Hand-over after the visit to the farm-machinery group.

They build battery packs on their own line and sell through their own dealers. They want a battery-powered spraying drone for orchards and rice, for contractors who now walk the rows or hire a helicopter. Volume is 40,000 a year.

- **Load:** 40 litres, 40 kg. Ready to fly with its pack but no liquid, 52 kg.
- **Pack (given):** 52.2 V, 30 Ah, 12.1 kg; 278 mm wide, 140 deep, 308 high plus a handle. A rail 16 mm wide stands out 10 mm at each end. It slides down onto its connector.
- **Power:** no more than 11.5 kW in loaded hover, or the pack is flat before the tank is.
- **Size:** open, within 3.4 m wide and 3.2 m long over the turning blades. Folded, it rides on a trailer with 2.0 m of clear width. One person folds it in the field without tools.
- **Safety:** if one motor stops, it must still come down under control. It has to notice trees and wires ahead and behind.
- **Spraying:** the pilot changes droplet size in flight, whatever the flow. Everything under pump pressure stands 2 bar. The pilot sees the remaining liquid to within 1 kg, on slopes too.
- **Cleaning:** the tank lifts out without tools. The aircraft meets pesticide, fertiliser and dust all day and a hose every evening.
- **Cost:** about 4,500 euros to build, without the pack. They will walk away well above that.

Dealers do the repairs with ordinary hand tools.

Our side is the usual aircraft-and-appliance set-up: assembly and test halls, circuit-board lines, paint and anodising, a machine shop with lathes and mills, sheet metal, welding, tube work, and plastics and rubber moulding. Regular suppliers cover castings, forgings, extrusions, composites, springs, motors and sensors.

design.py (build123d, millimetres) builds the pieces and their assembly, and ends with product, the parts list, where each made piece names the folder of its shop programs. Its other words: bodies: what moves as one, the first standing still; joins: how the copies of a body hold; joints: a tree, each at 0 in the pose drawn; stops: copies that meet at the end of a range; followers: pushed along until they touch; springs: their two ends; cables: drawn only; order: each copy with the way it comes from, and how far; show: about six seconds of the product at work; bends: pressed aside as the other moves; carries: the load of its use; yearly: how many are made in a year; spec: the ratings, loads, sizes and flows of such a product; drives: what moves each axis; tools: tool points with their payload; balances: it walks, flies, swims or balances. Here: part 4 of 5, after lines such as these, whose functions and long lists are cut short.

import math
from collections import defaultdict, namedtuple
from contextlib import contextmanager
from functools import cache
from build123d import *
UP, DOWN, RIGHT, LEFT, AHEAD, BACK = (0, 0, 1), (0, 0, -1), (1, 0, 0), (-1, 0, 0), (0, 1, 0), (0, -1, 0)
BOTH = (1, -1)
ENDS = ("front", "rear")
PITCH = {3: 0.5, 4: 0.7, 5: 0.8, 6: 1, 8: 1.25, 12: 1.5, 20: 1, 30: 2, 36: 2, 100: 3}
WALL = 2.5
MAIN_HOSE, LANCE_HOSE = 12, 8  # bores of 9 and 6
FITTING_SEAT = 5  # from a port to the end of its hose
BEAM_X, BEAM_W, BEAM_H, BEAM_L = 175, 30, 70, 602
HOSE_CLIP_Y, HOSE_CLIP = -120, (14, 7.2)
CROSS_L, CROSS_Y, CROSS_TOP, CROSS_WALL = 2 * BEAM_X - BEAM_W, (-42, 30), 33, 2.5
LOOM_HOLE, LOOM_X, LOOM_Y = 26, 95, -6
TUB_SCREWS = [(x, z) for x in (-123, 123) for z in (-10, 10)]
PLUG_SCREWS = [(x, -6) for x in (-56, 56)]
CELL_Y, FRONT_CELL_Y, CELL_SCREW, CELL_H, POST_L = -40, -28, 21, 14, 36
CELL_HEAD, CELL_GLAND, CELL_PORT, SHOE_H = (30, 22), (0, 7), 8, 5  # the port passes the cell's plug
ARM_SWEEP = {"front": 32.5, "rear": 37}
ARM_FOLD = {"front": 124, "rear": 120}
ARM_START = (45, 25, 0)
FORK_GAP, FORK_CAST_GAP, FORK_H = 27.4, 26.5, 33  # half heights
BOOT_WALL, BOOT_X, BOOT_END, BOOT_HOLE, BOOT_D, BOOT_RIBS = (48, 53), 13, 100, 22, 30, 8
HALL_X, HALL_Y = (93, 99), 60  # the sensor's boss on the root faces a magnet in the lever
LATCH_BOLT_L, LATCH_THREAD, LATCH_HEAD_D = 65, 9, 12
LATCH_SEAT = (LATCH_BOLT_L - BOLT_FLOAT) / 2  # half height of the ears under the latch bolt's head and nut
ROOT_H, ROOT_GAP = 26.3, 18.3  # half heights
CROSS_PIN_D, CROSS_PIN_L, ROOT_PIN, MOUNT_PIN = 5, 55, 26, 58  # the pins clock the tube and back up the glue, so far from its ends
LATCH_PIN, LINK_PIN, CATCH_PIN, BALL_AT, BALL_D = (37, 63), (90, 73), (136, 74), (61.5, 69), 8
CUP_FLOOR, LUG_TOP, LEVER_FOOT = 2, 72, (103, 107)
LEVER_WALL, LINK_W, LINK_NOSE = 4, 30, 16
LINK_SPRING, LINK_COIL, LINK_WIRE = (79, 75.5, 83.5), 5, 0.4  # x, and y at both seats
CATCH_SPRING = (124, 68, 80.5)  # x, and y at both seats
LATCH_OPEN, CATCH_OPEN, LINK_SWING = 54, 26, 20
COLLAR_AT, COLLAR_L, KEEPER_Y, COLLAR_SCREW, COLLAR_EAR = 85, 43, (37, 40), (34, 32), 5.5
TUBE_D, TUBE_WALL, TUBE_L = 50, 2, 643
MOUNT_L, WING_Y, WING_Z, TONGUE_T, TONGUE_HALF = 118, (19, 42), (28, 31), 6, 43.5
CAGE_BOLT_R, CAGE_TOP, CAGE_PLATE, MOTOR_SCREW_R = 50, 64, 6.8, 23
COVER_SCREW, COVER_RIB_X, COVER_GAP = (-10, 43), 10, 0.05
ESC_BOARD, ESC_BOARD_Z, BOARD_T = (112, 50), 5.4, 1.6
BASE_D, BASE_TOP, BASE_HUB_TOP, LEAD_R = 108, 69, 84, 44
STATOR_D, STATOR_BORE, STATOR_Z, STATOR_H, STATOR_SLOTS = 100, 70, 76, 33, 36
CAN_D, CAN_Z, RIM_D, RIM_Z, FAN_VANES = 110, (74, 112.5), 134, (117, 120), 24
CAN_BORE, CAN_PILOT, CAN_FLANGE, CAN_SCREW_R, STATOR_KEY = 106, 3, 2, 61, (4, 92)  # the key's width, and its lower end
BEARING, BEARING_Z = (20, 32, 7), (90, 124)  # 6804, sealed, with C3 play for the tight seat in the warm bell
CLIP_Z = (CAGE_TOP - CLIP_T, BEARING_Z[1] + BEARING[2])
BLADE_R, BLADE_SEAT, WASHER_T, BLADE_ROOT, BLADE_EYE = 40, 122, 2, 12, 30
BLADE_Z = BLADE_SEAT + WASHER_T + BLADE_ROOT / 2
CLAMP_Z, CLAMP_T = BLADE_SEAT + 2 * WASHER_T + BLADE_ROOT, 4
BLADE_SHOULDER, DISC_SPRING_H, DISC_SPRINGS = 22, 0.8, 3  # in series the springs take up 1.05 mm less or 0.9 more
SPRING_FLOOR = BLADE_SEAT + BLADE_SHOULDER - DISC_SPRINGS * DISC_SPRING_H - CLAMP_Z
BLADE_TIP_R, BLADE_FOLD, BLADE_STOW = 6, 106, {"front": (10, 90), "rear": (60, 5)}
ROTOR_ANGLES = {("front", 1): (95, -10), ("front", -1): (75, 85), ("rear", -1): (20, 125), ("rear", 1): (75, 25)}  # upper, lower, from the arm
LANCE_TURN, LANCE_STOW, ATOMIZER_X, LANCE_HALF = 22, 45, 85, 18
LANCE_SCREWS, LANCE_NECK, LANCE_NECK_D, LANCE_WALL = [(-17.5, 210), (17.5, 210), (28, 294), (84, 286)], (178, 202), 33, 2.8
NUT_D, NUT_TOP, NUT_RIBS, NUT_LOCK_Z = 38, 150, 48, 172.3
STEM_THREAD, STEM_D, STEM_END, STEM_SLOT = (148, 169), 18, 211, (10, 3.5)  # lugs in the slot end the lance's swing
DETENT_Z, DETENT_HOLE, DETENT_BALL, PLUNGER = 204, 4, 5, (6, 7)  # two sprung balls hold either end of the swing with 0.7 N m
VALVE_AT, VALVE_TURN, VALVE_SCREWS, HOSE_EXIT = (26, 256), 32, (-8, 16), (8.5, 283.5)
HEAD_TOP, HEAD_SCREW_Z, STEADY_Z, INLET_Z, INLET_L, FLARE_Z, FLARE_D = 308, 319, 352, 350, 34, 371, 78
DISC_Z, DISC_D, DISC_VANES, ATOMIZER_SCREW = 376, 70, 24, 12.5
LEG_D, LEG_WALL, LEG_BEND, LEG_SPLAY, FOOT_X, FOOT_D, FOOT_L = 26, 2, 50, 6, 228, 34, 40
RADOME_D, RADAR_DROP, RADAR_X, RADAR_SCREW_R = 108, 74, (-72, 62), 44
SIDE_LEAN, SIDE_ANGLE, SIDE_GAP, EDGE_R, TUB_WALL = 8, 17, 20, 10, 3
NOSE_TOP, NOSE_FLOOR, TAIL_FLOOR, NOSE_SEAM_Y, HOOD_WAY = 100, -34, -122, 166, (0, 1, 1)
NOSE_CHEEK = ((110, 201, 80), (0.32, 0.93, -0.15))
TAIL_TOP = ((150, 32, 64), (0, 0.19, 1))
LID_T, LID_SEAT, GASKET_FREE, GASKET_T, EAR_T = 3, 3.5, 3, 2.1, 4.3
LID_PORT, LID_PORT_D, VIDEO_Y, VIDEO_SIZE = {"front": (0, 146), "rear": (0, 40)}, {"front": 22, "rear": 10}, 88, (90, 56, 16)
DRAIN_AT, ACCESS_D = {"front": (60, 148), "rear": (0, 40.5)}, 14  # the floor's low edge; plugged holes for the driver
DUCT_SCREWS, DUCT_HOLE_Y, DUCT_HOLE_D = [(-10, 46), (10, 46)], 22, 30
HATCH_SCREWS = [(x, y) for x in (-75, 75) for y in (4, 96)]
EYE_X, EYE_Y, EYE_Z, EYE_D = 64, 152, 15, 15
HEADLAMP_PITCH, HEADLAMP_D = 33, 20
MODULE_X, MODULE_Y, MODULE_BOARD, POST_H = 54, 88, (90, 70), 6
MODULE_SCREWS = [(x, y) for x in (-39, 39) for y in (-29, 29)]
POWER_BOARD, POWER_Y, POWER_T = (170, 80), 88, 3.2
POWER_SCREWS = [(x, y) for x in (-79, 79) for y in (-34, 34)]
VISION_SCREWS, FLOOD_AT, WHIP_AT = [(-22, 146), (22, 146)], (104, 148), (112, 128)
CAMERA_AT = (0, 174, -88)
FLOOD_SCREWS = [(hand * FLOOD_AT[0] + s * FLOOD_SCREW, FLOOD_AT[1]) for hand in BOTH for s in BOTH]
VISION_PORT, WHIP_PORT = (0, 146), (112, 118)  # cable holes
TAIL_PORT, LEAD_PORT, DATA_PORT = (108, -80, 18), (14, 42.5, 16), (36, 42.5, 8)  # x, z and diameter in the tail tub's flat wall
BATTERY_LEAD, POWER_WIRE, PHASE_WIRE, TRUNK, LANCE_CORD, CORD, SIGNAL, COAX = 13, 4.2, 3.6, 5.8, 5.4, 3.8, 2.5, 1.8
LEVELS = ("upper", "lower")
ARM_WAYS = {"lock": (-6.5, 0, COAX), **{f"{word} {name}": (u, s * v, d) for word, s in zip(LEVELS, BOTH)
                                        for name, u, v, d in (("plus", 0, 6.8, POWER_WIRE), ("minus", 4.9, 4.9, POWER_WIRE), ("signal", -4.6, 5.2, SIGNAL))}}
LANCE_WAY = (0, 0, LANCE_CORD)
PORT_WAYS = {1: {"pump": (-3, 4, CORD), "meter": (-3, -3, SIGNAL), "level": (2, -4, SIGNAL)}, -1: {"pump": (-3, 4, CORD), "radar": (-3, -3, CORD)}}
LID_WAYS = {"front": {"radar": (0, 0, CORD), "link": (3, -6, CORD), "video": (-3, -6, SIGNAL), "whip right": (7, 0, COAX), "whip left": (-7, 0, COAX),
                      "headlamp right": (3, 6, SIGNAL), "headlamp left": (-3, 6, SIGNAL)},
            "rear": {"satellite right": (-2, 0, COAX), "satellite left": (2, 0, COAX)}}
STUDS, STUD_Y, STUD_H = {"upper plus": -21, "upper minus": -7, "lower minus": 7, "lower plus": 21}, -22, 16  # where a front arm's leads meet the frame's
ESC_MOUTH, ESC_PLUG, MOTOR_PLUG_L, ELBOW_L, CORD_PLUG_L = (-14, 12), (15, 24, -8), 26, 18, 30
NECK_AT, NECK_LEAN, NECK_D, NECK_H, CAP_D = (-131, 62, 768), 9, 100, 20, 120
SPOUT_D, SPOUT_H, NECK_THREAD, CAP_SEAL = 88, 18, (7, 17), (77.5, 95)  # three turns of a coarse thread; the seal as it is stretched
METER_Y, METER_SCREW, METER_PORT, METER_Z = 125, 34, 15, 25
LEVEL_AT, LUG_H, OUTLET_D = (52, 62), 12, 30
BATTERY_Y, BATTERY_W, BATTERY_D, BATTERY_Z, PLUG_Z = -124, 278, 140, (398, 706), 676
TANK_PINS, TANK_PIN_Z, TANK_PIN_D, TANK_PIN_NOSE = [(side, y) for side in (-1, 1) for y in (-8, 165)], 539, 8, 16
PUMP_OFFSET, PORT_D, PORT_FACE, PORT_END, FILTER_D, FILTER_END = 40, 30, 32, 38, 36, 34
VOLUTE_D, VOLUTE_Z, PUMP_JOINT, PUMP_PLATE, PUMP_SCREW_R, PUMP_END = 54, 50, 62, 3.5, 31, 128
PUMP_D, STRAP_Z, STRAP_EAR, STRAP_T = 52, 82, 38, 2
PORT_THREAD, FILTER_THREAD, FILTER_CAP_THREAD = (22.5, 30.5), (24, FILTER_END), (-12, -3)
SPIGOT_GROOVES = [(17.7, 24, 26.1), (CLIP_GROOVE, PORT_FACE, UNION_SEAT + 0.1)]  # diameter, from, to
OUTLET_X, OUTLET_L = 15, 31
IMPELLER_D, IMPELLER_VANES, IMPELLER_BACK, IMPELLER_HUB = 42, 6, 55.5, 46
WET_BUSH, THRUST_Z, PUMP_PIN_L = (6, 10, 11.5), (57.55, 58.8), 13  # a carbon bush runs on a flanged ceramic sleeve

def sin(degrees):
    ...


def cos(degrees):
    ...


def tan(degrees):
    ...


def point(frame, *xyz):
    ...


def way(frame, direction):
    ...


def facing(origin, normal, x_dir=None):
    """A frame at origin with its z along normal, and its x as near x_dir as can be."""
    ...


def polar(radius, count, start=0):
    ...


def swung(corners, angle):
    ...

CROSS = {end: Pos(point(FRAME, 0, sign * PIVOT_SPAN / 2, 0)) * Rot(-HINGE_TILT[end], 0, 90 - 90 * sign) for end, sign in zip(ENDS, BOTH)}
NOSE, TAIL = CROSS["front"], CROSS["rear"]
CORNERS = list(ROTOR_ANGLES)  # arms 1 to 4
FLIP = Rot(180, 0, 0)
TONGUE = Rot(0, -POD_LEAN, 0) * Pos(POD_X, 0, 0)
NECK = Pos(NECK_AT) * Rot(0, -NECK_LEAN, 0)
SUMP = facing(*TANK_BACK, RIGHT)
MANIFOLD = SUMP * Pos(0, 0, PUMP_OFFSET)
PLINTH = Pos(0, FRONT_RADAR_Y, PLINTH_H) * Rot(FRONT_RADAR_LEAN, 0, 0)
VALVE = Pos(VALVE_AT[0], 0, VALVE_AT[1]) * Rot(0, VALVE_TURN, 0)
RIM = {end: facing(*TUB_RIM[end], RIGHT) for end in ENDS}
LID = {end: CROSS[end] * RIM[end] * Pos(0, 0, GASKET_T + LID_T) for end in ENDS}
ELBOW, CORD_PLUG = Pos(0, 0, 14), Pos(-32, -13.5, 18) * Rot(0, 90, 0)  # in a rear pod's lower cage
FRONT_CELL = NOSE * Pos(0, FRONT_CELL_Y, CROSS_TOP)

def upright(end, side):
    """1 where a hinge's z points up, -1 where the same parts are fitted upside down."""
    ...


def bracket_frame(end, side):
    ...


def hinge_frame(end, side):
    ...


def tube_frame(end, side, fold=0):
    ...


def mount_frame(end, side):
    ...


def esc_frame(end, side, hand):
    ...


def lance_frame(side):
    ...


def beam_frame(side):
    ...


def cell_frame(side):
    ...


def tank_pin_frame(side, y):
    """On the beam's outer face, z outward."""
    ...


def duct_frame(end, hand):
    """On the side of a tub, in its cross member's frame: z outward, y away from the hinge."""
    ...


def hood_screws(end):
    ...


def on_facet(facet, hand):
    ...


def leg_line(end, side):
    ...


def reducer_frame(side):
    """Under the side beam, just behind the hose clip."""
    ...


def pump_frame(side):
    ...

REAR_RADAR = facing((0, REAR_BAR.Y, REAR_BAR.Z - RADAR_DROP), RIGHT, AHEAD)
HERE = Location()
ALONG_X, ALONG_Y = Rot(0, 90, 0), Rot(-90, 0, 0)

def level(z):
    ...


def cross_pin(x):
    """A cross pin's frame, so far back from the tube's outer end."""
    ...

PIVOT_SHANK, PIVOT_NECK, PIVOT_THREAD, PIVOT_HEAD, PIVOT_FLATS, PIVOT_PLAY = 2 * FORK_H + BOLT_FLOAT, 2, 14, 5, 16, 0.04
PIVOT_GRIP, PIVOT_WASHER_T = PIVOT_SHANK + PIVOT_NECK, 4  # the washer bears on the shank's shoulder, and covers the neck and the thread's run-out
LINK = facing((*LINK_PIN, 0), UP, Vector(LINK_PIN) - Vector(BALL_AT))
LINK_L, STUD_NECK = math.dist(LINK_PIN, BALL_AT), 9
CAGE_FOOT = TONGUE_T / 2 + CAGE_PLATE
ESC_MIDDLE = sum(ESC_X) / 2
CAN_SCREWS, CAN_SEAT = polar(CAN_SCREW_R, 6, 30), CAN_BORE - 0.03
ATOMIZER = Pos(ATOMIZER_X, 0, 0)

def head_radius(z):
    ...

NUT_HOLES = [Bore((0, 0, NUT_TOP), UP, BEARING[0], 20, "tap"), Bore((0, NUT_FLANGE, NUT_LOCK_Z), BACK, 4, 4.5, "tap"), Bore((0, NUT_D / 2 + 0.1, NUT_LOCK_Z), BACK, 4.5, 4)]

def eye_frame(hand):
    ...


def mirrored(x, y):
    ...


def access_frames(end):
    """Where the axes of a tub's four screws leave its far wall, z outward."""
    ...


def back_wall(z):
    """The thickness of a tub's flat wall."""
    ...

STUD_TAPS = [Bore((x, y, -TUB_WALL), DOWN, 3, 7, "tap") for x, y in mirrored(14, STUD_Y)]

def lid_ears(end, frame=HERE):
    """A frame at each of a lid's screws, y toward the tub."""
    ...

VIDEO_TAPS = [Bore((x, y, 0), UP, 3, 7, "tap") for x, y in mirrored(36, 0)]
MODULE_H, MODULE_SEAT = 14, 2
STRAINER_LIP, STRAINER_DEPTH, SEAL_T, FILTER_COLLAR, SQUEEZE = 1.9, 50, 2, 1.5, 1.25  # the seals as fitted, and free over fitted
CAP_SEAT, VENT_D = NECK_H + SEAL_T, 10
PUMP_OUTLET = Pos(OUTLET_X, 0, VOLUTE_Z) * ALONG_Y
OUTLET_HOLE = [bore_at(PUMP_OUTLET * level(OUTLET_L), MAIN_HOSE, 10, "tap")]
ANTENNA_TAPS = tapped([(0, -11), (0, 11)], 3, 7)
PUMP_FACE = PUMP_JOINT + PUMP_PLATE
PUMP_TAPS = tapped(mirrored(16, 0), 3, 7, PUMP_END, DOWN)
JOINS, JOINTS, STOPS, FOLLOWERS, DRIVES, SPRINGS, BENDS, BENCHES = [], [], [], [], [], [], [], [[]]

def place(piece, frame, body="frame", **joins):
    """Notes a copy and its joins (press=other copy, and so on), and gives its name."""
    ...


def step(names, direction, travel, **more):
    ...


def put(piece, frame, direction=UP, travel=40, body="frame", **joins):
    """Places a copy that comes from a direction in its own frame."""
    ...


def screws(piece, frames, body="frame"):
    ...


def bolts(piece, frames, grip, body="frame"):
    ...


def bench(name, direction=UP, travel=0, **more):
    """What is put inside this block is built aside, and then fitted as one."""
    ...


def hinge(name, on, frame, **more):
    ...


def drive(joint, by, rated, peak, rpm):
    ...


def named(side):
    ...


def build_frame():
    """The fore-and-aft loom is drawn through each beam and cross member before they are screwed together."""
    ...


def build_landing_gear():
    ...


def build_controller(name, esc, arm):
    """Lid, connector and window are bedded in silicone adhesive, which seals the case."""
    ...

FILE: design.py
def build_motor(rotor, fixed, turning, arm, lance):
    """lance is the side of the lance that this motor carries, or 0; its spindle is pressed in a jig that clocks the slot."""
    with bench(f"{rotor} stator", way(fixed, UP), 30):
        base = put("Motor base", fixed, body=arm)
        spindle = put("Lance spindle" if lance else "Spindle", lance_frame(lance) * Rot(0, 0, -lance * LANCE_STOW / 2) if lance else fixed, UP, 50, arm, press=base)
        put("Circlip", fixed * level(CLIP_Z[0]), DOWN, 10, arm)
        put("Motor connector", fixed * Pos(LEAD_R, 0, CAGE_TOP) * FLIP, UP, 12, arm, snap=base)
        stator = put("Stator", fixed, UP, 140, arm, glue=base)
    screws("Screw M5x12", [fixed * Pos(x, y, BASE_TOP) for x, y in polar(MOTOR_SCREW_R, 4, 45)], arm)
    with bench(f"{rotor} bell", way(fixed, UP), 140):
        bell = put("Motor bell", turning, body=rotor)
        for z, direction in zip(BEARING_Z, (DOWN, UP)):  # the inner rings are only a push fit, between collar and circlip
            step([place("Bearing outer ring", turning * level(z), rotor, press=bell), place("Bearing inner ring", fixed * level(z), arm, press=spindle)], way(fixed, direction), 25)
        can = put("Magnet can", turning, DOWN, 40, rotor)
        screws("Screw M3x8", [turning * Pos(x, y, CAN_Z[1] - CAN_FLANGE) * FLIP for x, y in CAN_SCREWS], rotor)  # then balanced to G6.3 with putty between the vanes
    put("Circlip", fixed * level(CLIP_Z[1]), UP, 75 if lance else 12, arm)
    drive(rotor, [stator, can], 13, 19, 1900)  # 0.2 N m/A: 65 and 95 A in the phases; the blades take the full 4 kW at about 1,900 rpm
    return spindle


def build_rotor(rotor, turning, sign, hand, lance):
    """sign is 1 above the pod and -1 below it; hand is 1 if it turns anticlockwise, seen from above."""
    pivots = [turning * Rot(0, 0, turn) * Pos(BLADE_R, 0, 0) for turn in (0, 180)]
    sense = "anticlockwise" if hand > 0 else "clockwise"
    for letter, pivot in zip("ab", pivots):
        washer = put("Blade washer", pivot * level(BLADE_SEAT), UP, 25, rotor)
        blade = pivot * level(BLADE_Z) * Rot(90 - 90 * sign, 0, 0)
        with bench(f"{rotor} moulding {letter}", way(blade, (0, 0, sign)), 25):
            spar = put(f"Blade spar {sense}", blade, body=f"{rotor} blade {letter}")
            name = put(f"Blade {sense}", blade, UP, 20, f"{rotor} blade {letter}", overmould=spar)
        put("Blade washer", pivot * level(CLAMP_Z - WASHER_T), UP, 10, rotor)
        hinge(f"{rotor} blade {letter}", rotor, blade, range=[-BLADE_FOLD, BLADE_FOLD], holds_by=[washer, name])
    put("Blade clamp open" if lance else "Blade clamp", turning * level(CLAMP_Z), UP, 80 if lance else 20, rotor)
    for pivot in pivots:
        put("Disc spring", pivot * level(CLAMP_Z + SPRING_FLOOR), UP, 10, rotor)
        put("Blade bolt", pivot * level(BLADE_SEAT + BLADE_SHOULDER), UP, 40, rotor)


def build_detent(name, frame, body, shell, spindle):
    r, ball_r = STEM_D / 2, DETENT_BALL / 2
    seated = math.sqrt(ball_r ** 2 - DETENT_HOLE ** 2 / 4)
    at = frame * Pos(0, r, DETENT_Z) * ALONG_Y
    sleeve, ball = place("Detent sleeve", at * level(0.1), body, press=shell), place("Detent ball", at * level(seated), name)
    step([sleeve, ball], way(at, DOWN), 20)
    hinge(name, body, at * level(seated), type="slide", range=[0, ball_r - seated + 0.3])
    FOLLOWERS.append({"joint": name, "between": [ball, spindle], "toward": -1})
    return ball


def build_lance(side, arm, spindle):
    lance, body, disc = lance_frame(side), f"lance {named(side)}", f"atomizer {named(side)}"
    head = lance * ATOMIZER
    put("Lance nut", lance, UP, 70, arm)
    with bench(f"{body} assembly", way(lance, BACK), 70):
        shell = put("Lance half", lance, body=body)
        ball = build_detent(f"{body} detent a", lance * Rot(0, 0, 180), body, shell, spindle)
        put("Valve", lance * VALVE, AHEAD, 30, body)
        screws("Screw M3x8", [lance * VALVE * facing((0, -LANCE_HALF, z), BACK) for z in VALVE_SCREWS], body)
        with bench(f"{disc} head", way(lance, AHEAD), 50):
            housing = put("Atomizer housing", head, body=body)
            put("Atomizer fitting", head * facing((-INLET_L, 0, INLET_Z), LEFT), UP, 12, body)
            for s in BOTH:
                for z in (HEAD_SCREW_Z, STEADY_Z):
                    put("Threaded insert", head * facing((0, s * (head_radius(z) - 0.15), z), (0, s, 0)), UP, 10, body, press=housing)
            motor = [place("Atomizer motor", head, body), place("Atomizer shaft", head, disc)]
            step(motor, way(head, UP), 70)
            screws("Screw M3x8", [head * Pos(0, s * ATOMIZER_SCREW, HEAD_TOP) * FLIP for s in BOTH], body)
            screws("Screw M3x8", [head * facing((0, s * head_radius(STEADY_Z), STEADY_Z), (0, s, 0)) for s in BOTH], body)  # their tips steady the motor's free end
            with bench(f"{disc} disc", way(head, UP), 15):
                lower = put("Atomizer disc", head, body=disc)
                put("Disc cover", head, DOWN, 10, disc, weld=lower)
            screws("Screw M3x8", [head * level(DISC_Z + 2)], disc)
    with bench(f"{body} cover", way(lance, AHEAD), 50):
        build_detent(f"{body} detent b", lance, body, put("Lance cover", lance, body=body), spindle)
    screws("Tapping screw 2.9x13", [lance * Pos(x, 3, z) * ALONG_Y for x, z in LANCE_SCREWS], body)
    screws("Screw M3x6", [head * facing((0, s * 28, HEAD_SCREW_Z), (0, s, 0)) for s in BOTH], body)
    put("Set screw M4x5", lance * Pos(0, STEM_D / 2, NUT_LOCK_Z) * ALONG_Y, UP, 15, arm)
    ends = sorted([0, -side * LANCE_STOW])  # spraying, and turned aside to pass the skid
    hinge(body, arm, lance * level(DETENT_Z), range=ends, holds_by=[ball, spindle])
    STOPS.extend({"joint": body, "at": end, "between": [shell, spindle]} for end in ends)
    hinge(disc, body, head * level(HEAD_TOP + 35))
    drive(disc, motor, 0.12, 0.17, 20000)


def rotors_of(number):
    """(name, fixed frame, turning frame, above or below, sense) of an arm's two rotors."""
    end, side = CORNERS[number - 1]
    pod = mount_frame(end, side) * TONGUE
    return [(f"{word} rotor {number}", pod * Rot(90 - 90 * sign, 0, 0), pod * Rot(0, 0, angle) * Rot(90 - 90 * sign, 0, 0), sign, sign if number % 2 else -sign)
            for word, sign, angle in zip(("upper", "lower"), BOTH, ROTOR_ANGLES[end, side])]


def build_arm(number):
    end, side = CORNERS[number - 1]
    arm, at, tube, mount = f"arm {number}", hinge_frame(end, side), tube_frame(end, side), mount_frame(end, side)
    pod, spindles = mount * TONGUE, []
    with bench(f"{arm} assembly", way(bracket_frame(end, side), RIGHT), 90):
        carbon, collar = put("Arm tube", mount, body=arm), tube * Pos(COLLAR_AT, 0, 0) * ALONG_X
        put("Catch collar", collar, DOWN, 130, arm, clamp=carbon)
        root = place(f"Arm root {end} {named(side)}", at, arm, glue=carbon)
        step([root], way(tube, LEFT), 70)
        for turn in (0, 180):
            put("Pivot bush", at * Rot(turn, 0, 0) * level(ROOT_H), UP, 15, arm, press=root)
        put("Hall sensor", at * facing((HALL_X[0], HALL_Y, 0), LEFT), UP, 12, arm, glue=root)
        sleeve = put("Motor mount", mount, RIGHT, 130, arm, glue=carbon)
        for x, casting in ((TUBE_L - ROOT_PIN, root), (MOUNT_PIN, sleeve)):
            put("Cross pin", mount * cross_pin(x) * level(-CROSS_PIN_L / 2), (0, 0, -upright(end, side)), 70, arm, press=casting)
        for _, fixed, *_ in rotors_of(number):
            put("Motor cage", fixed, UP, 40, arm)
        screws("Screw M5x20", [fixed * Pos(x, y, CAGE_FOOT) for _, fixed, *_ in rotors_of(number) for x, y in polar(CAGE_BOLT_R, 2, 45)], arm)
        for (rotor, fixed, turning, sign, hand), flank in zip(rotors_of(number), BOTH):
            spindles.append(build_motor(rotor, fixed, turning, arm, side * (end == "rear" and sign < 0)))
            hinge(rotor, arm, pod * level(sign * RIM_Z[0]) * Rot(90 - 90 * hand, 0, 0))
            build_controller(f"{rotor} controller", esc_frame(end, side, flank), arm)
        if end == "rear":
            put("Hose elbow", pod * FLIP * ELBOW, RIGHT, 80, arm)
            put("Lance connector", pod * FLIP * CORD_PLUG, UP, 110, arm)
        halves = [pod, pod * FLIP]
        for half in halves:
            put("Pod cover", half, AHEAD, 80, arm)
        screws("Tapping screw 3.5x13", [half * Pos(COVER_SCREW[0], 3, COVER_SCREW[1]) * ALONG_Y for half in halves], arm)
    build_latch(number, root)
    bolts("Screw M3x16", [collar * facing((0, *COLLAR_SCREW), (-upright(end, side), 0, 0), UP)], 2 * (COLLAR_EAR - (COLLAR_SCREW[1] - 3) * tan(0.6)), arm)
    for rotor, _, turning, sign, hand in rotors_of(number):
        build_rotor(rotor, turning, sign, hand, end == "rear" and sign < 0)
    if end == "rear":
        build_lance(side, arm, spindles[1])


def build_latch(number, root):
    end, side = CORNERS[number - 1]
    at, top = hinge_frame(end, side), Rot(90 - 90 * upright(end, side), 0, 0)
    arm, latch, link, catch = (f"{word} {number}" for word in ("arm", "latch", "link", "catch"))
    bracket, cradle = f"Hinge bracket {end}-{2 - number % 2}", f"Cradle {end} arm-{2 - number % 2}"
    put("Pivot bolt", at * top * level(FORK_H), UP, 85)
    put("Pivot washer", at * top * level(FORK_H - PIVOT_SHANK) * FLIP, UP, 20)
    put("Lock nut M8", at * top * level(FORK_H - PIVOT_SHANK - PIVOT_WASHER_T) * FLIP, UP, 20)
    hook = place("Safety catch", at, catch)
    step([hook], None, 0, path=[way(at, LEFT) * 6, way(at, AHEAD) * 50])
    spring = put("Catch spring", at * Pos(CATCH_SPRING[:2]) * ALONG_Y, UP, 40, latch)
    with bench(f"{latch} assembly", way(at, AHEAD), 110):
        lever = put("Latch lever", at, body=latch)
        put("Lock magnet", at * Pos(LEVER_FOOT[0] + 0.5, HALL_Y) * ALONG_X, UP, 10, latch, glue=lever)
        coil = put("Link spring", at * Pos(LINK_SPRING[:2]) * ALONG_Y, DOWN, 35, latch)
        with bench(f"{link} assembly", way(at, BACK), 35):
            toggle = put("Latch link", at * LINK, body=link)
            with bench(f"{link} adjuster", way(at * LINK, LEFT), 15):
                adjuster = put("Ball stud", at * LINK * facing((STUD_NECK - LINK_L, 0, 0), LEFT, UP), body=link)
                put("Thin nut M5", at * LINK * facing((-LINK_NOSE, 0, 0), LEFT, UP), DOWN, 20, link)
        put("Link pin", at * Pos(*LINK_PIN, -20), UP, 50, latch, press=lever)
    put("Catch pin", at * Pos(*CATCH_PIN, -11), UP, 30, latch, press=lever)
    put("Latch bolt", at * Pos(LATCH_PIN) * top * level(LATCH_SEAT), UP, 80)
    put("Lock nut M5", at * Pos(LATCH_PIN) * top * level(LATCH_SEAT - LATCH_BOLT_L) * FLIP, UP, 15)
    hinge(arm, "frame", at * FLIP, range=[0, ARM_FOLD[end]], after=before_folding(number), holds_by=[adjuster, root])
    hinge(latch, "frame", at * Pos(LATCH_PIN), range=[0, LATCH_OPEN], after={catch: CATCH_OPEN}, holds_by=[hook, f"Catch collar-{number}"])
    hinge(link, latch, at * Pos(LINK_PIN), range=[0, LINK_SWING])
    hinge(catch, latch, at * Pos(CATCH_PIN) * FLIP, range=[0, CATCH_OPEN])
    STOPS.extend([{"joint": arm, "at": 0, "between": [root, bracket]}, {"joint": arm, "at": ARM_FOLD[end], "between": [f"Arm tube-{number}", cradle]},
                  {"joint": latch, "at": 0, "between": [lever, root]}, {"joint": latch, "at": LATCH_OPEN, "between": [lever, bracket]},
                  {"joint": link, "at": LINK_SWING, "between": [toggle, lever]}, *({"joint": catch, "at": end, "between": [hook, lever]} for end in (0, CATCH_OPEN))])
    FOLLOWERS.append({"joint": link, "between": [adjuster, root], "toward": 1})
    for copy, body, (x, y0, y1) in ((spring, catch, CATCH_SPRING), (coil, link, LINK_SPRING)):
        SPRINGS.append({"copy": copy, "from": [body, point(at, x, y0)], "to": [latch, point(at, x, y1)]})


def stowed(number):
    """An arm's blades laid together in pairs, and its lance turned aside."""
    end, side = CORNERS[number - 1]
    pose = {f"lance {named(side)}": -side * LANCE_STOW} if end == "rear" else {}
    for (rotor, *_, hand), angle, splay in zip(rotors_of(number), ROTOR_ANGLES[end, side], BLADE_STOW[end]):
        pose |= {rotor: hand * (90 - upright(end, side) * splay - angle), f"{rotor} blade a": 90, f"{rotor} blade b": -90}
    return pose


def unlatched(number):
    return {f"catch {number}": CATCH_OPEN, f"latch {number}": LATCH_OPEN}


def before_folding(number):
    """On each side the front arm folds first."""
    other = 5 - number
    pose = stowed(number) | stowed(other) | unlatched(number)
    return pose | unlatched(other) | {f"arm {other}": ARM_FOLD["front"]} if other < number else pose


def port_frame(port, hand=1):
    """On the outside of the tail tub's flat wall, y up."""
    x, z, _ = port
    return TAIL * facing((hand * x, CROSS_Y[1], z), BACK, RIGHT)


def build_tub(end):
    cross, floor = CROSS[end], NOSE_FLOOR if end == "front" else TAIL_FLOOR
    with bench(f"{end} tub", way(cross, AHEAD), 60):
        tub = put("Nose tub" if end == "front" else "Tail tub", cross)
        for frame in [screw * level(-WALL) for screw in hood_screws(end)] + lid_ears(end, RIM[end]):
            put("Threaded insert", cross * frame, UP, 10, press=tub)
        put("Drain valve", cross * Pos(*DRAIN_AT[end], floor) * FLIP, UP, 12, snap=tub)
        if end == "rear":
            put("Data lead seal", port_frame(DATA_PORT), UP, 12, snap=tub)
            for side in BOTH:
                put(f"Port seal {named(side)}", port_frame(TAIL_PORT, -side), UP, 12, snap=tub)
                put("Battery lead seal", port_frame(LEAD_PORT, side), UP, 12, snap=tub)
        for hand in BOTH:
            duct = cross * duct_frame(end, hand)
            put(f"Arm seal {end}", duct * Pos(0, DUCT_HOLE_Y) * Rot(0, 0, 90), UP, 12, snap=tub)
            put("Cable duct", duct, UP, 20)
            screws("Tapping screw 2.9x13", [duct * Pos(x, y, -TUB_WALL) * FLIP for x, y in DUCT_SCREWS])
            if end == "front":
                step([place("Stud block", duct)], None, 0, path=[way(duct, DOWN) * 50, way(cross, UP) * 100])
                screws("Screw M3x8", [duct * Pos(hole.at[:2]) for hole in STUD_TAPS])
    screws("Screw M4x8", [cross * Pos(x, CROSS_Y[1] + back_wall(z - 4), z) * ALONG_Y for x, z in TUB_SCREWS])
    for frame, (_, z) in zip(access_frames(end), TUB_SCREWS):  # the upper plugs, behind the hood, keep the tub and the barometer at the outside pressure
        put("Breather plug" if z > 0 else "Blind plug", cross * frame, UP, 12, snap=tub)
    for count, (_, side) in enumerate((c for c in CORNERS if c[0] == end), 1):
        put("Cable boot", hinge_frame(end, side) * Pos(BOOT_X, 0) * ALONG_Y, RIGHT, 40, snap=f"Hinge bracket {end}-{count}")


def build_lid(end, word):
    rim = CROSS[end] * RIM[end]
    put(f"{word} gasket", rim, UP, 20, glue=f"{word} tub-1")
    with bench(f"{end} lid", way(rim, UP), 30):
        lid = put(f"{word} lid", rim)
        put(f"{word} lid seal", LID[end] * Pos(LID_PORT[end]), UP, 12, snap=lid)
        if end == "front":
            put("Video link", VIDEO, UP, 20)
            screws("Screw M3x8", [VIDEO * Pos(hole.at) * level(-LID_T) * FLIP for hole in VIDEO_TAPS])
    screws("Screw M3x8", [ear * level(LID_SEAT) for ear in lid_ears(end, rim)])


BOARD_Z = {"front": NOSE_FLOOR + TUB_WALL + POST_H, "rear": TAIL_FLOOR + TUB_WALL + POST_H}
FLIGHT_BOARD, SPRAY_BOARD = (NOSE * Pos(s * MODULE_X, MODULE_Y, BOARD_Z["front"]) for s in BOTH)
POWER = TAIL * Pos(0, POWER_Y, BOARD_Z["rear"])
HATCH = NOSE * level(NOSE_TOP)
VIDEO = LID["front"] * Pos(0, VIDEO_Y)


def build_nose():
    inside = NOSE * level(NOSE_FLOOR + TUB_WALL)
    camera = [place("Vision unit", NOSE), place("Pilot camera", NOSE * Pos(CAMERA_AT), "pilot camera")]
    step(camera, way(NOSE, DOWN), 20)
    hinge("pilot camera", "frame", NOSE * Pos(CAMERA_AT) * ALONG_X, range=[-75, 35])
    drive("pilot camera", camera, 0.03, 0.05, 15)
    for piece, at in (("Flood lamp", FLOOD_AT), ("Whip antenna", WHIP_AT)):
        for x, y in mirrored(*at):
            put(piece, NOSE * Pos(x, y, NOSE_FLOOR), DOWN, 15)
    screws("Screw M3x8", [inside * Pos(at) for at in VISION_SCREWS + FLOOD_SCREWS + mirrored(*WHIP_AT)])
    for piece, board in (("Flight board", FLIGHT_BOARD), ("Spray board", SPRAY_BOARD)):
        put(piece, board, UP, 80)
        put("Module cover", board * level(BOARD_T), UP, 80)
        screws("Tapping screw 2.9x9.5", [board * Pos(x, y, BOARD_T + MODULE_SEAT) for x, y in MODULE_SCREWS])
    build_lid("front", "Nose")
    with bench("nose hood", way(NOSE, HOOD_WAY), 150):
        hood = put("Nose hood", NOSE)
        for hand in BOTH:
            lamp = NOSE * on_facet(NOSE_CHEEK, hand)
            step([place("Headlamp", lamp, glue=hood), *[place("Headlamp lens", lamp * Pos(at)) for at in mirrored(HEADLAMP_PITCH / 2, 0)]], way(lamp, UP), 25)
        with bench("nose hatch", way(NOSE, UP), 30):
            hatch = put("Nose hatch", HATCH)
            for hand in BOTH:
                put("Eye camera", HATCH * eye_frame(hand), UP, 20, glue=hatch)
            step([place("Front radar base", HATCH * PLINTH), place("Front radome", HATCH * PLINTH)], way(HATCH * PLINTH, UP), 30)
            screws("Screw M4x10", [HATCH * PLINTH * Pos(x, y, -2) * FLIP for x, y in polar(RADAR_SCREW_R, 3, 30)])
        bolts("Screw M3x10", [HATCH * Pos(x, y, (2 - WALL) / 2) for x, y in HATCH_SCREWS], 2 + WALL)
    screws("Screw M3x6", [NOSE * screw for screw in hood_screws("front")])


def build_tail():
    put("Battery socket", TAIL)
    screws("Screw M4x10", [TAIL * Pos(x, y, CROSS_TOP + 4) for x, y in PLUG_SCREWS])
    put("Distribution board", POWER, UP, 170)
    screws("Tapping screw 2.9x9.5", [POWER * Pos(x, y, POWER_T) for x, y in POWER_SCREWS])
    build_lid("rear", "Tail")
    with bench("tail hood", way(TAIL, HOOD_WAY), 220):
        put("Tail hood", TAIL)
        for hand in BOTH:
            antenna = TAIL * on_facet(TAIL_TOP, hand)
            put("Satellite antenna", antenna, UP, 20)
            screws("Screw M3x8", [antenna * Pos(*h.at[:2], -WALL) * FLIP for h in ANTENNA_TAPS])
    screws("Screw M3x6", [TAIL * screw for screw in hood_screws("rear")])


def build_pump(side):
    pump, name = pump_frame(side), f"pump {named(side)}"
    with bench(f"{name} assembly", way(pump, UP), 25):
        put("Pump head", pump)
        put("Union nut", pump, DOWN, 25)
        put("Circlip", pump * level(PORT_FACE), DOWN, 20)
        put("Spigot O-ring", pump * level(sum(SPIGOT_GROOVES[0][1:]) / 2), DOWN, 12)
        with bench(f"{name} wet end", way(pump, UP), 30):
            put("Pump wall", pump)
            put("Pump O-ring", pump * level(PUMP_JOINT + 0.57), DOWN, 12)
            put("Pump sleeve", pump, DOWN, 10)
            with bench(f"{name} impeller", way(pump, DOWN), 20):
                impeller = put("Impeller", pump, body=name)
                put("Impeller bush", pump * level(IMPELLER_HUB), UP, 15, name, press=impeller)
                magnet = put("Impeller magnet", pump * level(IMPELLER_BACK), UP, 10, name, glue=impeller)
            put("Pump pin", pump * level(THRUST_Z[1] - PUMP_PIN_L) * FLIP, UP, 25)
        motor = [place("Pump motor", pump), place("Pump rotor", pump, name, magnet=magnet)]  # a coupling that drives through the wall without touching
        step(motor, way(pump, UP), 20)
        screws("Tapping screw 2.9x16", [pump * Pos(x, y, PUMP_FACE + 3) for x, y in polar(PUMP_SCREW_R, 4)])
        put("Pump strap", strap_frame(side), (side, 0, 0), 60, clamp=motor[0])
        put("Pump guard", pump * level(PUMP_END), UP, 15)
        screws("Screw M3x8", [pump * Pos(h.at) * level(3) for h in PUMP_TAPS])
    put("Pump fitting", pump * PUMP_OUTLET * level(OUTLET_L), UP, 12)
    hinge(name, "frame", pump * level(90))
    drive(name, motor, 0.1, 0.2, 9000)


METER = SUMP * Pos(0, METER_Y, LUG_H)
LEVEL = SUMP * Pos(*LEVEL_AT, LUG_H)


def strap_frame(side):
    return SUMP * Pos(side * STRAP_Z, STRAP_EAR, LUG_H)


def build_tank():
    with bench("tank assembly", UP, 520):
        tank = put("Tank", HERE)
        JOINS.extend([tank, support, "rests"] for support in ("Load cell-1", "Load cell-2", "Weighing post-1"))
        put("Filler neck", NECK, UP, 30, weld=tank)
        put("Manifold", MANIFOLD, UP, 20, weld=tank)
        for side in BOTH:
            put("Tank shoe", cell_frame(side) * level(CELL_H), DOWN, 15, weld=tank)
        lugs = [METER * Pos(at) for at in mirrored(METER_SCREW, 0)] + [LEVEL] + [strap_frame(side) for side in BOTH]
        for lug in lugs:
            put("Tank lug", lug * level(-LUG_H), UP, 20, weld=tank)
        put("Flow meter", METER, UP, 20)
        put("Level sensor", LEVEL, UP, 20)
        for side in BOTH:
            build_pump(side)
        screws("Tapping screw 3.5x13", [lug * level(4) for lug in lugs])
        put("Filter seal", MANIFOLD * level(FILTER_END), UP, 10)
        put("Outlet filter", MANIFOLD * level(FILTER_END + SEAL_T), UP, 80)
        put("Filter cap", MANIFOLD * level(FILTER_END + FILTER_COLLAR + SEAL_T), UP, 20)
        put("Strainer", NECK * level(NECK_H - STRAINER_LIP), UP, 60)
        with bench("filler cap", way(NECK, UP), 30):
            cap = put("Tank cap", NECK)
            put("Cap seal", NECK * level(NECK_H), DOWN, 25, press=cap)
            put("Vent valve", NECK * level(CAP_SEAT + 3), UP, 12, snap=cap)
    for count, pin in enumerate(TANK_PINS, 1):
        put("Tank pin", tank_pin_frame(*pin), UP, 60, snap=f"Tank pin sleeve-{count}")
    battery = put("Battery", Pos(0, BATTERY_Y, 0), UP, 360, snap="Battery latch-1")
    JOINS.extend([battery, f"Battery guide-{count}", "rests"] for count in (1, 2))


build_frame()
build_landing_gear()
for each in ENDS:
    build_tub(each)
build_nose()
build_tail()
for each in (1, 2, 3, 4):
    build_arm(each)
build_tank()


# ---------------------------------------------------------------- cables and hoses

CABLES = []
RED, DARK, WHITE = "#b3261e plastic", "black rubber", "#e9e9e4 plastic"
POLE_PITCH, POLE_H, MAIN_POLE_H = 15, 10, 14  # the two M5 terminals of a rotor, and the battery's M10
MAIN_POLE_HOLE, MAIN_POLE_PINS = 1.5, [(2.54 * i, 2.54 * j) for i in range(-3, 4) for j in range(-3, 4)]  # press-fit pins
COIL_R, COIL_TURNS, COIL_L = 13.5, 3, 400  # in the arm's tube the loom winds loosely, and pays out the 52 mm that folding takes

# Sockets on the boards, (x, y); those on the nose boards also have the angle that their mouths face.
ESC_PADS = {"plus": (-2, 18), "minus": (-2, 7), "signal": (-2, -7), "U": (19, 14), "V": (19, -14), "W": (19, 0)}
POWER_PLUGS = {"plus": (-14, 10), "minus": (14, 10), "battery": (-76, 23), "flight trunk": (-32, -14), "spray trunk": (32, -14), "radar": (11, -31), "level": (0, -31), "meter": (-11, -31)}
for each in BOTH:
    POWER_PLUGS |= {f"{name} {named(each)}": (-each * x, y) for name, x, y in (
        ("front upper", 32, 5), ("front lower", 46, 5), ("rear upper", 60, 5), ("rear lower", 74, 5),
        ("lance", 29, -31), ("upper", 46, -31), ("lower", 57, -31), ("lock", 68, -31), ("pump", 62, -14))}
POWER_PINS = [Vector(POWER_PLUGS[pole]) + pin for pole in ("plus", "minus") for pin in MAIN_POLE_PINS]


def on_edge(angle, *sockets):
    reach = MODULE_BOARD[angle % 180 // 90] / 2 - 4
    return {name: (*swung([(reach, along)], angle)[0], angle) for name, along in sockets}


FLIGHT_PLUGS = (on_edge(0, ("trunk", -13.5), ("lock right", 2), ("lower right", 11), ("upper right", 20))
                | on_edge(90, ("radar", -22), ("link", -7), ("vision", 8))
                | on_edge(270, ("lock left", -27), ("lower left", -17), ("upper left", -7), ("satellite left", 6), ("satellite right", 16)))
SPRAY_PLUGS = (on_edge(180, ("trunk", -4)) | on_edge(270, ("cell left", -18), ("cell front", 0), ("cell right", 18))
               | on_edge(90, ("headlamp right", -24), ("flood right", -10), ("flood left", 10), ("headlamp left", 24)))


def cable(d, finish, *legs, bend=3.2):
    """Each leg is (body, frame, corner, ...). Corners are rounded to so many diameters, where there is room."""
    bodies, corners = zip(*[(body, point(frame, *at)) for body, frame, *spots in legs for at in spots])
    runs = [b - a for a, b in zip(corners, corners[1:])]
    turns = [0, *(tan(a.get_angle(b) / 2) for a, b in zip(runs, runs[1:])), 0]
    room = [run.length / (a + b + 1e-9) for run, a, b in zip(runs, turns, turns[1:])]
    marks = [(bodies[0], corners[0], runs[0].normalized())]
    for k in range(1, len(runs)):
        reach = turns[k] * min(bend * d, room[k - 1], room[k])
        before, after = runs[k - 1].normalized(), runs[k].normalized()
        marks += [(bodies[k - 1], corners[k] - before * reach, before), (bodies[k], corners[k] + after * reach, after)]
    marks.append((bodies[-1], corners[-1], runs[-1].normalized()))
    CABLES.append({"d": d, "finish": finish, "through": [a for a, b in zip(marks, marks[1:]) if (a[1] - b[1]).length > 1] + marks[-1:]})


def backward(*legs):
    return [(body, frame, *spots[::-1]) for body, frame, *spots in legs[::-1]]


def from_power(name, pole=0, rise=50):
    x, y = POWER_PLUGS[name]
    top = MAIN_POLE_H if name in ("plus", "minus") else abs(pole) * POLE_H
    return "frame", POWER * Pos(x, y + pole * POLE_PITCH / 2), (0, 0, POWER_T + top), (0, 0, rise)


def from_nose(board, name, out=14, rise=30):
    x, y, angle = (FLIGHT_PLUGS if board is FLIGHT_BOARD else SPRAY_PLUGS)[name]
    return "frame", board * Pos(x, y, BOARD_T + 3) * Rot(0, 0, angle), (0, 0, 0), (out, 0, 0), *[(out, 0, rise)] * bool(rise)


def into_beam(end, side, u, v, start=48):
    """From a tub through the cross member into a side beam; (u, v) is the cable's place in the loom."""
    hand = upright(end, side)
    return "frame", CROSS[end], *[(hand * (x + u), y + u, v) for x, y in ((LOOM_X, start), (LOOM_X, LOOM_Y), (BEAM_X, LOOM_Y))]


def to_nose(side, u, v, reach=48):
    return into_beam("rear", side, u, v, 70), *backward(into_beam("front", side, u, v, reach))


def through_boot(number, u, v):
    """From a tub through seal, duct and boot."""
    end, side = CORNERS[number - 1]
    knee = BOOT_END + DUCT_HOLE_Y / cos(SIDE_ANGLE) + u * tan(45 - SIDE_ANGLE / 2)
    return ("frame", CROSS[end] * duct_frame(end, upright(end, side)), (-v, DUCT_HOLE_Y + u, -24)), ("frame", hinge_frame(end, side), (BOOT_X + u, knee, v))


def along_arm(number, u, v, start):
    """Past the root's cross pin and along the tube in a loose coil that starts at an angle."""
    end, side = CORNERS[number - 1]
    spots = polar(COIL_R, 6, start) * COIL_TURNS
    frame = mount_frame(end, side) * Rot(90 - 90 * upright(end, side), 0, 0) * Pos(ROOT_PIN - TUBE_L, u, v)
    return f"arm {number}", frame, *[(k * COIL_L / len(spots), *at) for k, at in enumerate(spots + spots[:1])]


def into_arm(number, u, v):
    at = hinge_frame(*CORNERS[number - 1]) * Pos(u, ARM_START[1] + 6 + u, v)
    return *through_boot(number, u, v), (f"arm {number}", at, (BOOT_X, 0, 0), (ARM_START[0] + 5, 0, 0)), along_arm(number, u, v, 90)


def wire_rotors(number):
    end, side = CORNERS[number - 1]
    arm, duct = f"arm {number}", CROSS[end] * duct_frame(end, upright(end, side))
    before, face = -MOUNT_PIN - 15, WING_Y[1] + ESC_PLUG[2]
    for word, flank, (_, fixed, *_) in zip(LEVELS, BOTH, rotors_of(number)):
        mount, esc, plug = mount_frame(end, side) * Rot(90 - 90 * flank, 0, 0), esc_frame(end, side, flank), f"{word} {named(side)}"
        for name, pole, finish, loom, (y, z) in (("plus", 1, RED, (2, 7), (4.2, -15.5)), ("minus", -1, DARK, (3, 2.6), (1, -19.3))):
            source = from_power(f"{end} {plug}", pole)
            if end == "front":
                stud = duct * Pos(STUDS[f"{word} {name}"], STUD_Y, -TUB_WALL - STUD_H)
                cable(POWER_WIRE, finish, source, *to_nose(side, loom[0], flank * loom[1], 54), ("frame", stud, (0, 0, -20), (0, 0, 0)))
                source = "frame", stud, (0, 4.5, 4)
            cable(POWER_WIRE, finish, source, *into_arm(number, *ARM_WAYS[f"{word} {name}"][:2]), (arm, mount, (before, y, z), (18, y, z), (12.5, face, z - 2.5)))
        over_rib = -10 if flank > 0 else -13
        cable(SIGNAL, DARK, from_power(plug) if end == "rear" else from_nose(FLIGHT_BOARD, plug, rise=30 + 3 * flank),
              *into_arm(number, *ARM_WAYS[f"{word} signal"][:2]), (arm, mount, (before, 3, -10), (22, 3, over_rib), (22, 20, over_rib), (10, face, -10)))
        for name, (x, y) in ESC_PADS.items():  # the socket's tails
            d = {"plus": POWER_WIRE, "minus": POWER_WIRE, "signal": SIGNAL}.get(name, PHASE_WIRE)
            cable(d, RED if name == "plus" else DARK, (arm, esc * level(-7.6), (ESC_MOUTH[0], y / 2, 0), (ESC_MOUTH[0] - 9, y, 0), (ESC_MIDDLE + x, y, 0)), (arm, esc, (ESC_MIDDLE + x, y, ESC_BOARD_Z)))
        for k, at in enumerate(polar(2.4, 3)):
            (x, y), socket = (6 + PHASE_WIRE * k, 10 + 4 * k), fixed * Pos(LEAD_R, 0) * Pos(at)
            cable(PHASE_WIRE, DARK, (arm, mount, (x, face, 22), (x, y, 22)), (arm, fixed, (15, y, 20)), (arm, socket, (0, 0, 20), (0, 0, CAGE_TOP - MOTOR_PLUG_L)))
            cable(PHASE_WIRE, DARK, (arm, socket, (0, 0, BASE_TOP + 1.5), (0, 0, STATOR_Z - 4)))


def wire_lock(number):
    """The sensor's lead comes through the boot, lies in a slack bow in the fork, and passes over the root's shoulder."""
    end, side = CORNERS[number - 1]
    plug, (u, v, d), x = f"lock {named(side)}", ARM_WAYS["lock"], HALL_X[0] - 2
    cable(d, DARK, from_power(plug) if end == "rear" else from_nose(FLIGHT_BOARD, plug, rise=38), *through_boot(number, u, v),
          (f"arm {number}", hinge_frame(end, side), (BOOT_X + u, 32, v), (14, 5, 14), (38, 5, 14), (38, HALL_Y - 2, 14), (x - 20, HALL_Y, 13), (x - 9, HALL_Y, 0), (x, HALL_Y, 0)))


def to_tail_port(side, name):
    u, v, _ = PORT_WAYS[side][name]
    return "frame", port_frame(TAIL_PORT, -side) * Pos(-side * u, v), (0, 0, 22), (0, 0, -26)


def through_lid(end, name, rise=11):
    u, v, _ = LID_WAYS[end][name]
    return "frame", LID[end] * Pos(LID_PORT[end]) * Pos(u, v), (0, 0, -20), (0, 0, rise)


def along_tank(side, u, v):
    """From the tank's back, up beside the battery and under the side beam."""
    return "frame", Pos(side * u, v, v), (side * 150, -72, 388), (side * 170, -74, 508), (side * 170, -172, 528)

def plumb(side):
    number, word = CORNERS.index(("rear", side)) + 1, named(side)
    arm, body, lance, mount, pump = f"arm {number}", f"lance {word}", lance_frame(side), mount_frame("rear", side), pump_frame(side)
    cage, before = mount * TONGUE * FLIP, -MOUNT_PIN - 15
    cable(MAIN_HOSE, WHITE, ("frame", pump * PUMP_OUTLET * level(OUTLET_L), (0, 0, FITTING_SEAT), (0, 0, 31)), ("frame", METER * Pos(side * METER_PORT, 0, METER_Z), (0, -36, 0), (0, -19, 0)))
    cable(MAIN_HOSE, WHITE, ("frame", METER * Pos(0, 9, METER_Z), (side * 31, 0, 0), (side * 189, 0, 0)), ("frame", reducer_frame(side), (0, 0, -66), (0, 0, -2)))
    behind_pivot, beside_axis = -23, -5  # the hose keeps 20 mm from the pivot, and folds round it in an open bend
    knee = (ARM_START[1] + beside_axis + behind_pivot * sin(ARM_SWEEP["rear"])) / cos(ARM_SWEEP["rear"])
    cable(LANCE_HOSE, WHITE, ("frame", reducer_frame(side), (0, 0, 2), (0, 0, 24)), ("frame", beam_frame(side), (side * 28, HOSE_CLIP_Y - 70, -BEAM_H / 2)),
          ("frame", bracket_frame("rear", side), (behind_pivot, -48, 0)), (arm, bracket_frame("rear", side), (behind_pivot, knee, 0)),
          (arm, tube_frame("rear", side), (5, beside_axis, -3)), along_arm(number, 0, 0, 270), (arm, mount, (before, -3.2, -10.6), (16, -3.2, -10.6)),
          (arm, cage * ELBOW, (-ELBOW_L - 8, 0, 0), (-FITTING_SEAT, 0, 0)))
    cable(LANCE_HOSE, WHITE, (arm, cage * ELBOW, (0, 0, FITTING_SEAT), (0, 0, 34), (-3, 0, 52), (-3, 0, 150)), (arm, lance, (2, 0, STEM_END + 7)), (body, lance * VALVE, (0, 0, -24)))
    cable(LANCE_HOSE, "clear", (body, lance * VALVE, (-20, 0, 14), (-52, 0, 14)), (body, lance, (0, 0, INLET_Z), (ATOMIZER_X - INLET_L - FITTING_SEAT, 0, INLET_Z)), bend=4.5)
    cable(LANCE_CORD, DARK, from_power(f"lance {word}"), *into_arm(number, *LANCE_WAY[:2]), (arm, mount, (before, -3.8, -17.6), (8, -3.8, -17.6)), (arm, cage * CORD_PLUG, (0, 0, -8), (0, 0, 0)))
    cable(LANCE_CORD, DARK, (arm, cage * CORD_PLUG, (0, 0, CORD_PLUG_L), (0, 0, CORD_PLUG_L + 20)), (arm, cage, (7, 0, 48), (4.2, 0, 66), (4.2, 0, STEM_END + 8)),
          (body, lance, (8, 10, 232), (34, 9, 230), (ATOMIZER_X - 9, 0, 284), (ATOMIZER_X - 8, 0, HEAD_TOP + 3)))
    cable(COAX, DARK, (body, lance * VALVE, (12, -3, 12), (22, -3, 12)), (body, lance, (ATOMIZER_X - 9, -3.7, 287), (ATOMIZER_X - 8, -3.7, HEAD_TOP + 3)))
    cable(CORD, DARK, ("frame", SUMP, *[(side * x, y, z) for x, y, z in ((110, 25, PUMP_OFFSET), (110, 55, PUMP_OFFSET), (94, 95, 12), (104, 124, 10))]), along_tank(side, 0, 7),
          to_tail_port(side, "pump"), *backward(from_power(f"pump {word}", rise=37)), bend=5)


def wire_tail():
    for name, finish in (("plus", RED), ("minus", DARK)):
        cable(BATTERY_LEAD, finish, from_power(name, rise=125), ("frame", port_frame(LEAD_PORT, -1 if name == "plus" else 1), (0, 0, -17), (0, 0, 16)))
    cable(SIGNAL, DARK, from_power("battery"), ("frame", port_frame(DATA_PORT), (0, 0, -17), (0, 0, 16)))
    for side, board, name in ((1, FLIGHT_BOARD, "flight trunk"), (-1, SPRAY_BOARD, "spray trunk")):
        cable(TRUNK, DARK, from_power(name), *to_nose(side, -2.5, 0, 42), ("frame", NOSE, (side * 134, 42, -18)), *backward(from_nose(board, "trunk", 43, 0)))
        aerial = "frame", TAIL * on_facet(TAIL_TOP, -side), (0, 0, 0), (0, 0, -4.2), (side * 30, 22, -4.6), (side * 85, 40, -4.6)
        cable(COAX, DARK, aerial, *backward(through_lid("rear", f"satellite {named(side)}")), *to_nose(side, -3, 6, 46), *backward(from_nose(FLIGHT_BOARD, f"satellite {named(side)}", rise=27)))
    cable(SIGNAL, DARK, ("frame", METER, (29, 11, 8), (100, 11, 8)), along_tank(1, 6, 3), to_tail_port(1, "meter"), *backward(from_power("meter", rise=30)))
    cable(SIGNAL, DARK, ("frame", LEVEL, (23, 9, 2), (23, 40, 2)), along_tank(1, 6, -2), to_tail_port(1, "level"), *backward(from_power("level", rise=26)))
    top, down = leg_line("rear", -1)
    beside = [tuple(top + down * along + Vector(LEG_D / 2 + 2.5, 0, 0)) for along in (305, 110)]
    cable(CORD, DARK, ("frame", REAR_RADAR * Pos(0, 20, RADAR_X[0] - 58), (0, 0, 0), (0, 0, -52), (34, 55, -52)), ("frame", HERE, *beside),
          to_tail_port(-1, "radar"), *backward(from_power("radar", rise=30)), bend=5)


def wire_nose():
    def down_to(x, y):
        return "frame", NOSE, (x, y, NOSE_FLOOR + 13), (x, y, NOSE_FLOOR)

    def to_video(name, x):
        return through_lid("front", name, 14), ("frame", VIDEO, (x, VIDEO_SIZE[1] / 2, 13))

    cable(CORD, DARK, from_nose(FLIGHT_BOARD, "radar", 20), through_lid("front", "radar", 32), ("frame", HATCH * PLINTH, (0, 0, -30), (0, 0, 0)))
    cable(CORD, DARK, from_nose(FLIGHT_BOARD, "link", 16), *to_video("link", 8))
    cable(SIGNAL, DARK, *backward(down_to(VISION_PORT[0] - 1.5, VISION_PORT[1])), *to_video("video", -8))
    cable(SIGNAL, DARK, from_nose(FLIGHT_BOARD, "vision", 27, 0), down_to(VISION_PORT[0] + 1.5, VISION_PORT[1]))
    for side in BOTH:
        word = named(side)
        cable(SIGNAL, DARK, ("frame", VIDEO, (side * VIDEO_SIZE[0] / 2, 15, 8), (side * EYE_X, 15, 8)), ("frame", HATCH * Pos(side * EYE_X, EYE_Y), (0, -26, -20), (0, -26, EYE_Z), (0, -9.5, EYE_Z)))
        cable(COAX, DARK, ("frame", NOSE * Pos(side * WHIP_PORT[0], WHIP_PORT[1]), (0, 0, NOSE_FLOOR), (0, 0, 12)), *to_video(f"whip {word}", side * 24))
        cable(SIGNAL, DARK, from_nose(SPRAY_BOARD, f"flood {word}", 32, 0), down_to(side * FLOOD_AT[0], FLOOD_AT[1]))
        cable(SIGNAL, DARK, from_nose(SPRAY_BOARD, f"headlamp {word}", 20), through_lid("front", f"headlamp {word}", 20), ("frame", NOSE * on_facet(NOSE_CHEEK, side) * Pos(-side * HEADLAMP_PITCH / 2, 0), (0, 0, -40), (0, 0, -12)))
        cable(SIGNAL, DARK, from_nose(SPRAY_BOARD, f"cell {word}", 17, 16), into_beam("front", side, -3, -6, 43), ("frame", cell_frame(side), (0, 5, -BEAM_H / 2 + 12), (*CELL_GLAND, -6)))
    cable(SIGNAL, DARK, from_nose(SPRAY_BOARD, "cell front", rise=22), into_beam("front", -1, -8, 0, 51)[:-1], ("frame", FRONT_CELL, (*CELL_GLAND, -CROSS_TOP), (*CELL_GLAND, -6)))


for each in (1, 2, 3, 4):
    wire_rotors(each)
    wire_lock(each)
for each in BOTH:
    plumb(each)
wire_tail()
wire_nose()
# The cap's tether; its noose lies loosely round the spout, and turns with the cap
cable(2, WHITE, ("frame", NECK * Rot(0, 0, 60), (CAP_D / 2 + 1, 0, 12), (CAP_D / 2 + 10, 3, 8), (CAP_D / 2 + 6, 16, -8)),
      ("frame", NECK * level(1.3), *[(*at, 0) for at in polar(NECK_D / 2 + 9, 12, 100)]), bend=20)

# ---------------------------------------------------------------- pieces

EXTRUDED, CAST, NYLON = "aluminium 6063-T6", "aluminium A380", "PA6-GF30"
BLACK, CHARCOAL, GREY, PAINT = "#2e3034 plastic", "#404349 plastic", "#9a9ea4 plastic", "#34363a paint"
MOTOR = "frameless brushless outrunner motor 10033, 48 KV, 52 V 4000 W"
ATOMIZER_MOTOR = "sealed brushless motor 35.5 x 49 with driver, 52 V 360 W"
PUMP_MOTOR = "brushless pump motor with driver, coupling magnet and sealed plug, 52 V 100 W"
DETENT = "press-in spring plunger 6 x 7 with a 5 mm ball, 14 to 25 N"
GIMBAL = "camera unit with tilt servo motor and downward stereo pair, 12 V 5 W"


def made(material, finish, **more):
    return {"material": material, "finish": finish, **more}


def unit(name, material, finish, grams, **more):
    return {"bought": name, "material": material, "finish": finish, "grams": grams, **more}


def stainless(name):  # machine screws that have no lock nut go in with thread locker
    return {"bought": name, "material": "stainless steel 304", "finish": "stainless steel"}


def seal(hole, grams):
    return unit(f"slit cable entry seal for a {hole} mm hole, pierced to suit", "rubber EPDM", "black rubber", grams)


def thread(male, d, start, end):
    return {"male": male, "d": d, "pitch": PITCH[d], "from": start, "to": end}


def on_axis(male, d, z0, z1):
    return [thread(male, d, (0, 0, z0), (0, 0, z1))]


def threads(holes):
    return [thread(False, h.d, h.at, Vector(h.at) + Vector(h.along) * h.depth) for h in holes]


PIECES = {
    "Side beam right": made(EXTRUDED, "black anodised"),
    "Side beam left": made(EXTRUDED, "black anodised"),
    "Beam cap": made("ASA", BLACK),
    "Cross member front": made(EXTRUDED, "black anodised"),
    "Cross member rear": made(EXTRUDED, "black anodised"),
    "Cradle front arm": made(NYLON, BLACK),
    "Cradle rear arm": made(NYLON, BLACK),
    "Battery guide": made(NYLON, BLACK),
    "Battery latch": made("acetal (POM)", BLACK),
    "Weighing post": made(EXTRUDED, "black anodised"),
    "Hinge bracket front": made(CAST, PAINT),
    "Hinge bracket rear": made(CAST, PAINT),
    "Arm root front right": made(CAST, PAINT),
    "Arm root front left": made(CAST, PAINT),
    "Arm root rear left": made(CAST, PAINT),
    "Arm root rear right": made(CAST, PAINT),
    "Pivot bolt": made("stainless steel 304", "stainless steel", threads=on_axis(True, 8, -PIVOT_GRIP, -PIVOT_GRIP - PIVOT_THREAD)),
    "Latch lever": made(CAST, PAINT),
    "Latch link": made("aluminium 6061-T6", "black anodised"),
    "Link spring": made("stainless steel 304", "stainless steel"),
    "Safety catch": made(NYLON, BLACK),
    "Catch spring": made("stainless steel 304", "stainless steel"),
    "Catch collar": made(NYLON, BLACK),
    "Cable boot": made("rubber EPDM", "black rubber"),
    "Motor mount": made(CAST, PAINT),
    "Motor cage": made(CAST, "aluminium"),
    "Pod cover": made(NYLON, CHARCOAL),
    "Controller case": made(CAST, PAINT),
    "Controller lid": made(CAST, PAINT),
    "Controller board": made("FR4", "green"),
    "Lamp window": made("PC", "clear"),
    "Motor base": made(CAST, PAINT),
    "Spindle": made("stainless steel 303", "stainless steel"),
    "Lance spindle": made("stainless steel 303", "stainless steel", threads=on_axis(True, BEARING[0], *STEM_THREAD)),
    "Motor bell": made(CAST, PAINT),
    "Blade clamp": made(CAST, PAINT),
    "Blade clamp open": made(CAST, PAINT),
    "Blade spar anticlockwise": made(NYLON, "#eceef0 plastic"),
    "Blade spar clockwise": made(NYLON, "#eceef0 plastic"),
    "Blade anticlockwise": made(NYLON, "#eceef0 plastic"),
    "Blade clockwise": made(NYLON, "#eceef0 plastic"),
    "Lance cover": made(NYLON, BLACK),
    "Lance half": made(NYLON, BLACK),
    "Lance nut": made(NYLON, BLACK, threads=threads(NUT_HOLES[:2])),
    "Atomizer housing": made(NYLON, BLACK),
    "Atomizer disc": made("acetal (POM)", BLACK),
    "Disc cover": made("acetal (POM)", BLACK),
    "Skid hoop": made("aluminium 6061-T6", "black anodised"),
    "Leg socket front right": made(CAST, PAINT),
    "Leg socket front left": made(CAST, PAINT),
    "Leg socket rear left": made(CAST, PAINT),
    "Leg socket rear right": made(CAST, PAINT),
    "Crossbar front": made(EXTRUDED, "black anodised"),
    "Crossbar rear": made(EXTRUDED, "black anodised"),
    "Tee half": made(NYLON, BLACK),
    "Tee half mirrored": made(NYLON, BLACK),
    "Foot half": made("PA6", BLACK),
    "Radar hanger": made(NYLON, BLACK),
    "Radar stay": made(NYLON, BLACK),
    "Nose hood": made("ASA", GREY),
    "Nose hatch": made("ASA", GREY),
    "Nose tub": made(NYLON, GREY),
    "Nose lid": made(NYLON, BLACK),
    "Tail hood": made("ASA", GREY),
    "Tail tub": made("PA6-GF30 V0", CHARCOAL),
    "Tail lid": made("PA6-GF30 V0", CHARCOAL),
    "Cable duct": made("ASA", "#4c4f53 plastic"),
    "Module cover": made(CAST, "aluminium"),
    "Flight board": made("FR4", "green"),
    "Spray board": made("FR4", "green"),
    "Distribution board": made("FR4", "green"),
    "Tank": made("HDPE", "#e4e4e2 plastic"),
    "Filler neck": made("HDPE", "#e4e4e2 plastic", threads=on_axis(True, NECK_D, NECK_THREAD[0], NECK_THREAD[1] - 1)),
    "Tank cap": made("PP", CHARCOAL, threads=on_axis(False, NECK_D, NECK_THREAD[0] + 1, NECK_THREAD[1])),
    "Strainer": made("PP", BLACK),
    "Tank lug": made("HDPE", BLACK),
    "Tank shoe": made("HDPE", "#e4e4e2 plastic"),
    "Manifold": made("HDPE", BLACK, threads=on_axis(True, FILTER_D, *FILTER_THREAD) + [thread(True, PORT_D, *((s * x, 0, 0) for x in PORT_THREAD)) for s in BOTH]),
    "Filter cap": made("PP", BLACK, threads=on_axis(False, FILTER_D, *FILTER_CAP_THREAD)),
    "Union nut": made("PP-GF30", BLACK, threads=on_axis(False, PORT_D, *PORT_THREAD)),
    "Pump head": made("PP-GF30", BLACK, threads=threads(OUTLET_HOLE)),
    "Pump wall": made("PPS-GF40", BLACK),
    "Impeller": made("PPS-GF40", BLACK),
    "Pump guard": made(NYLON, BLACK),
    "Arm tube": unit("roll-wrapped carbon fibre tube 50 h9 x 2, ground, with an insulating glass outer ply, 643 long, cross-drilled", "carbon fibre", "#2b2c2f plastic", 300),
    "Stator": unit(MOTOR, "copper on silicon steel", "copper", 660),
    "Magnet can": unit(MOTOR, "steel and NdFeB", "dark grey paint", 270),
    "Bearing inner ring": {"bought": "BEARING 6804"},
    "Bearing outer ring": {"bought": "BEARING 6804"},
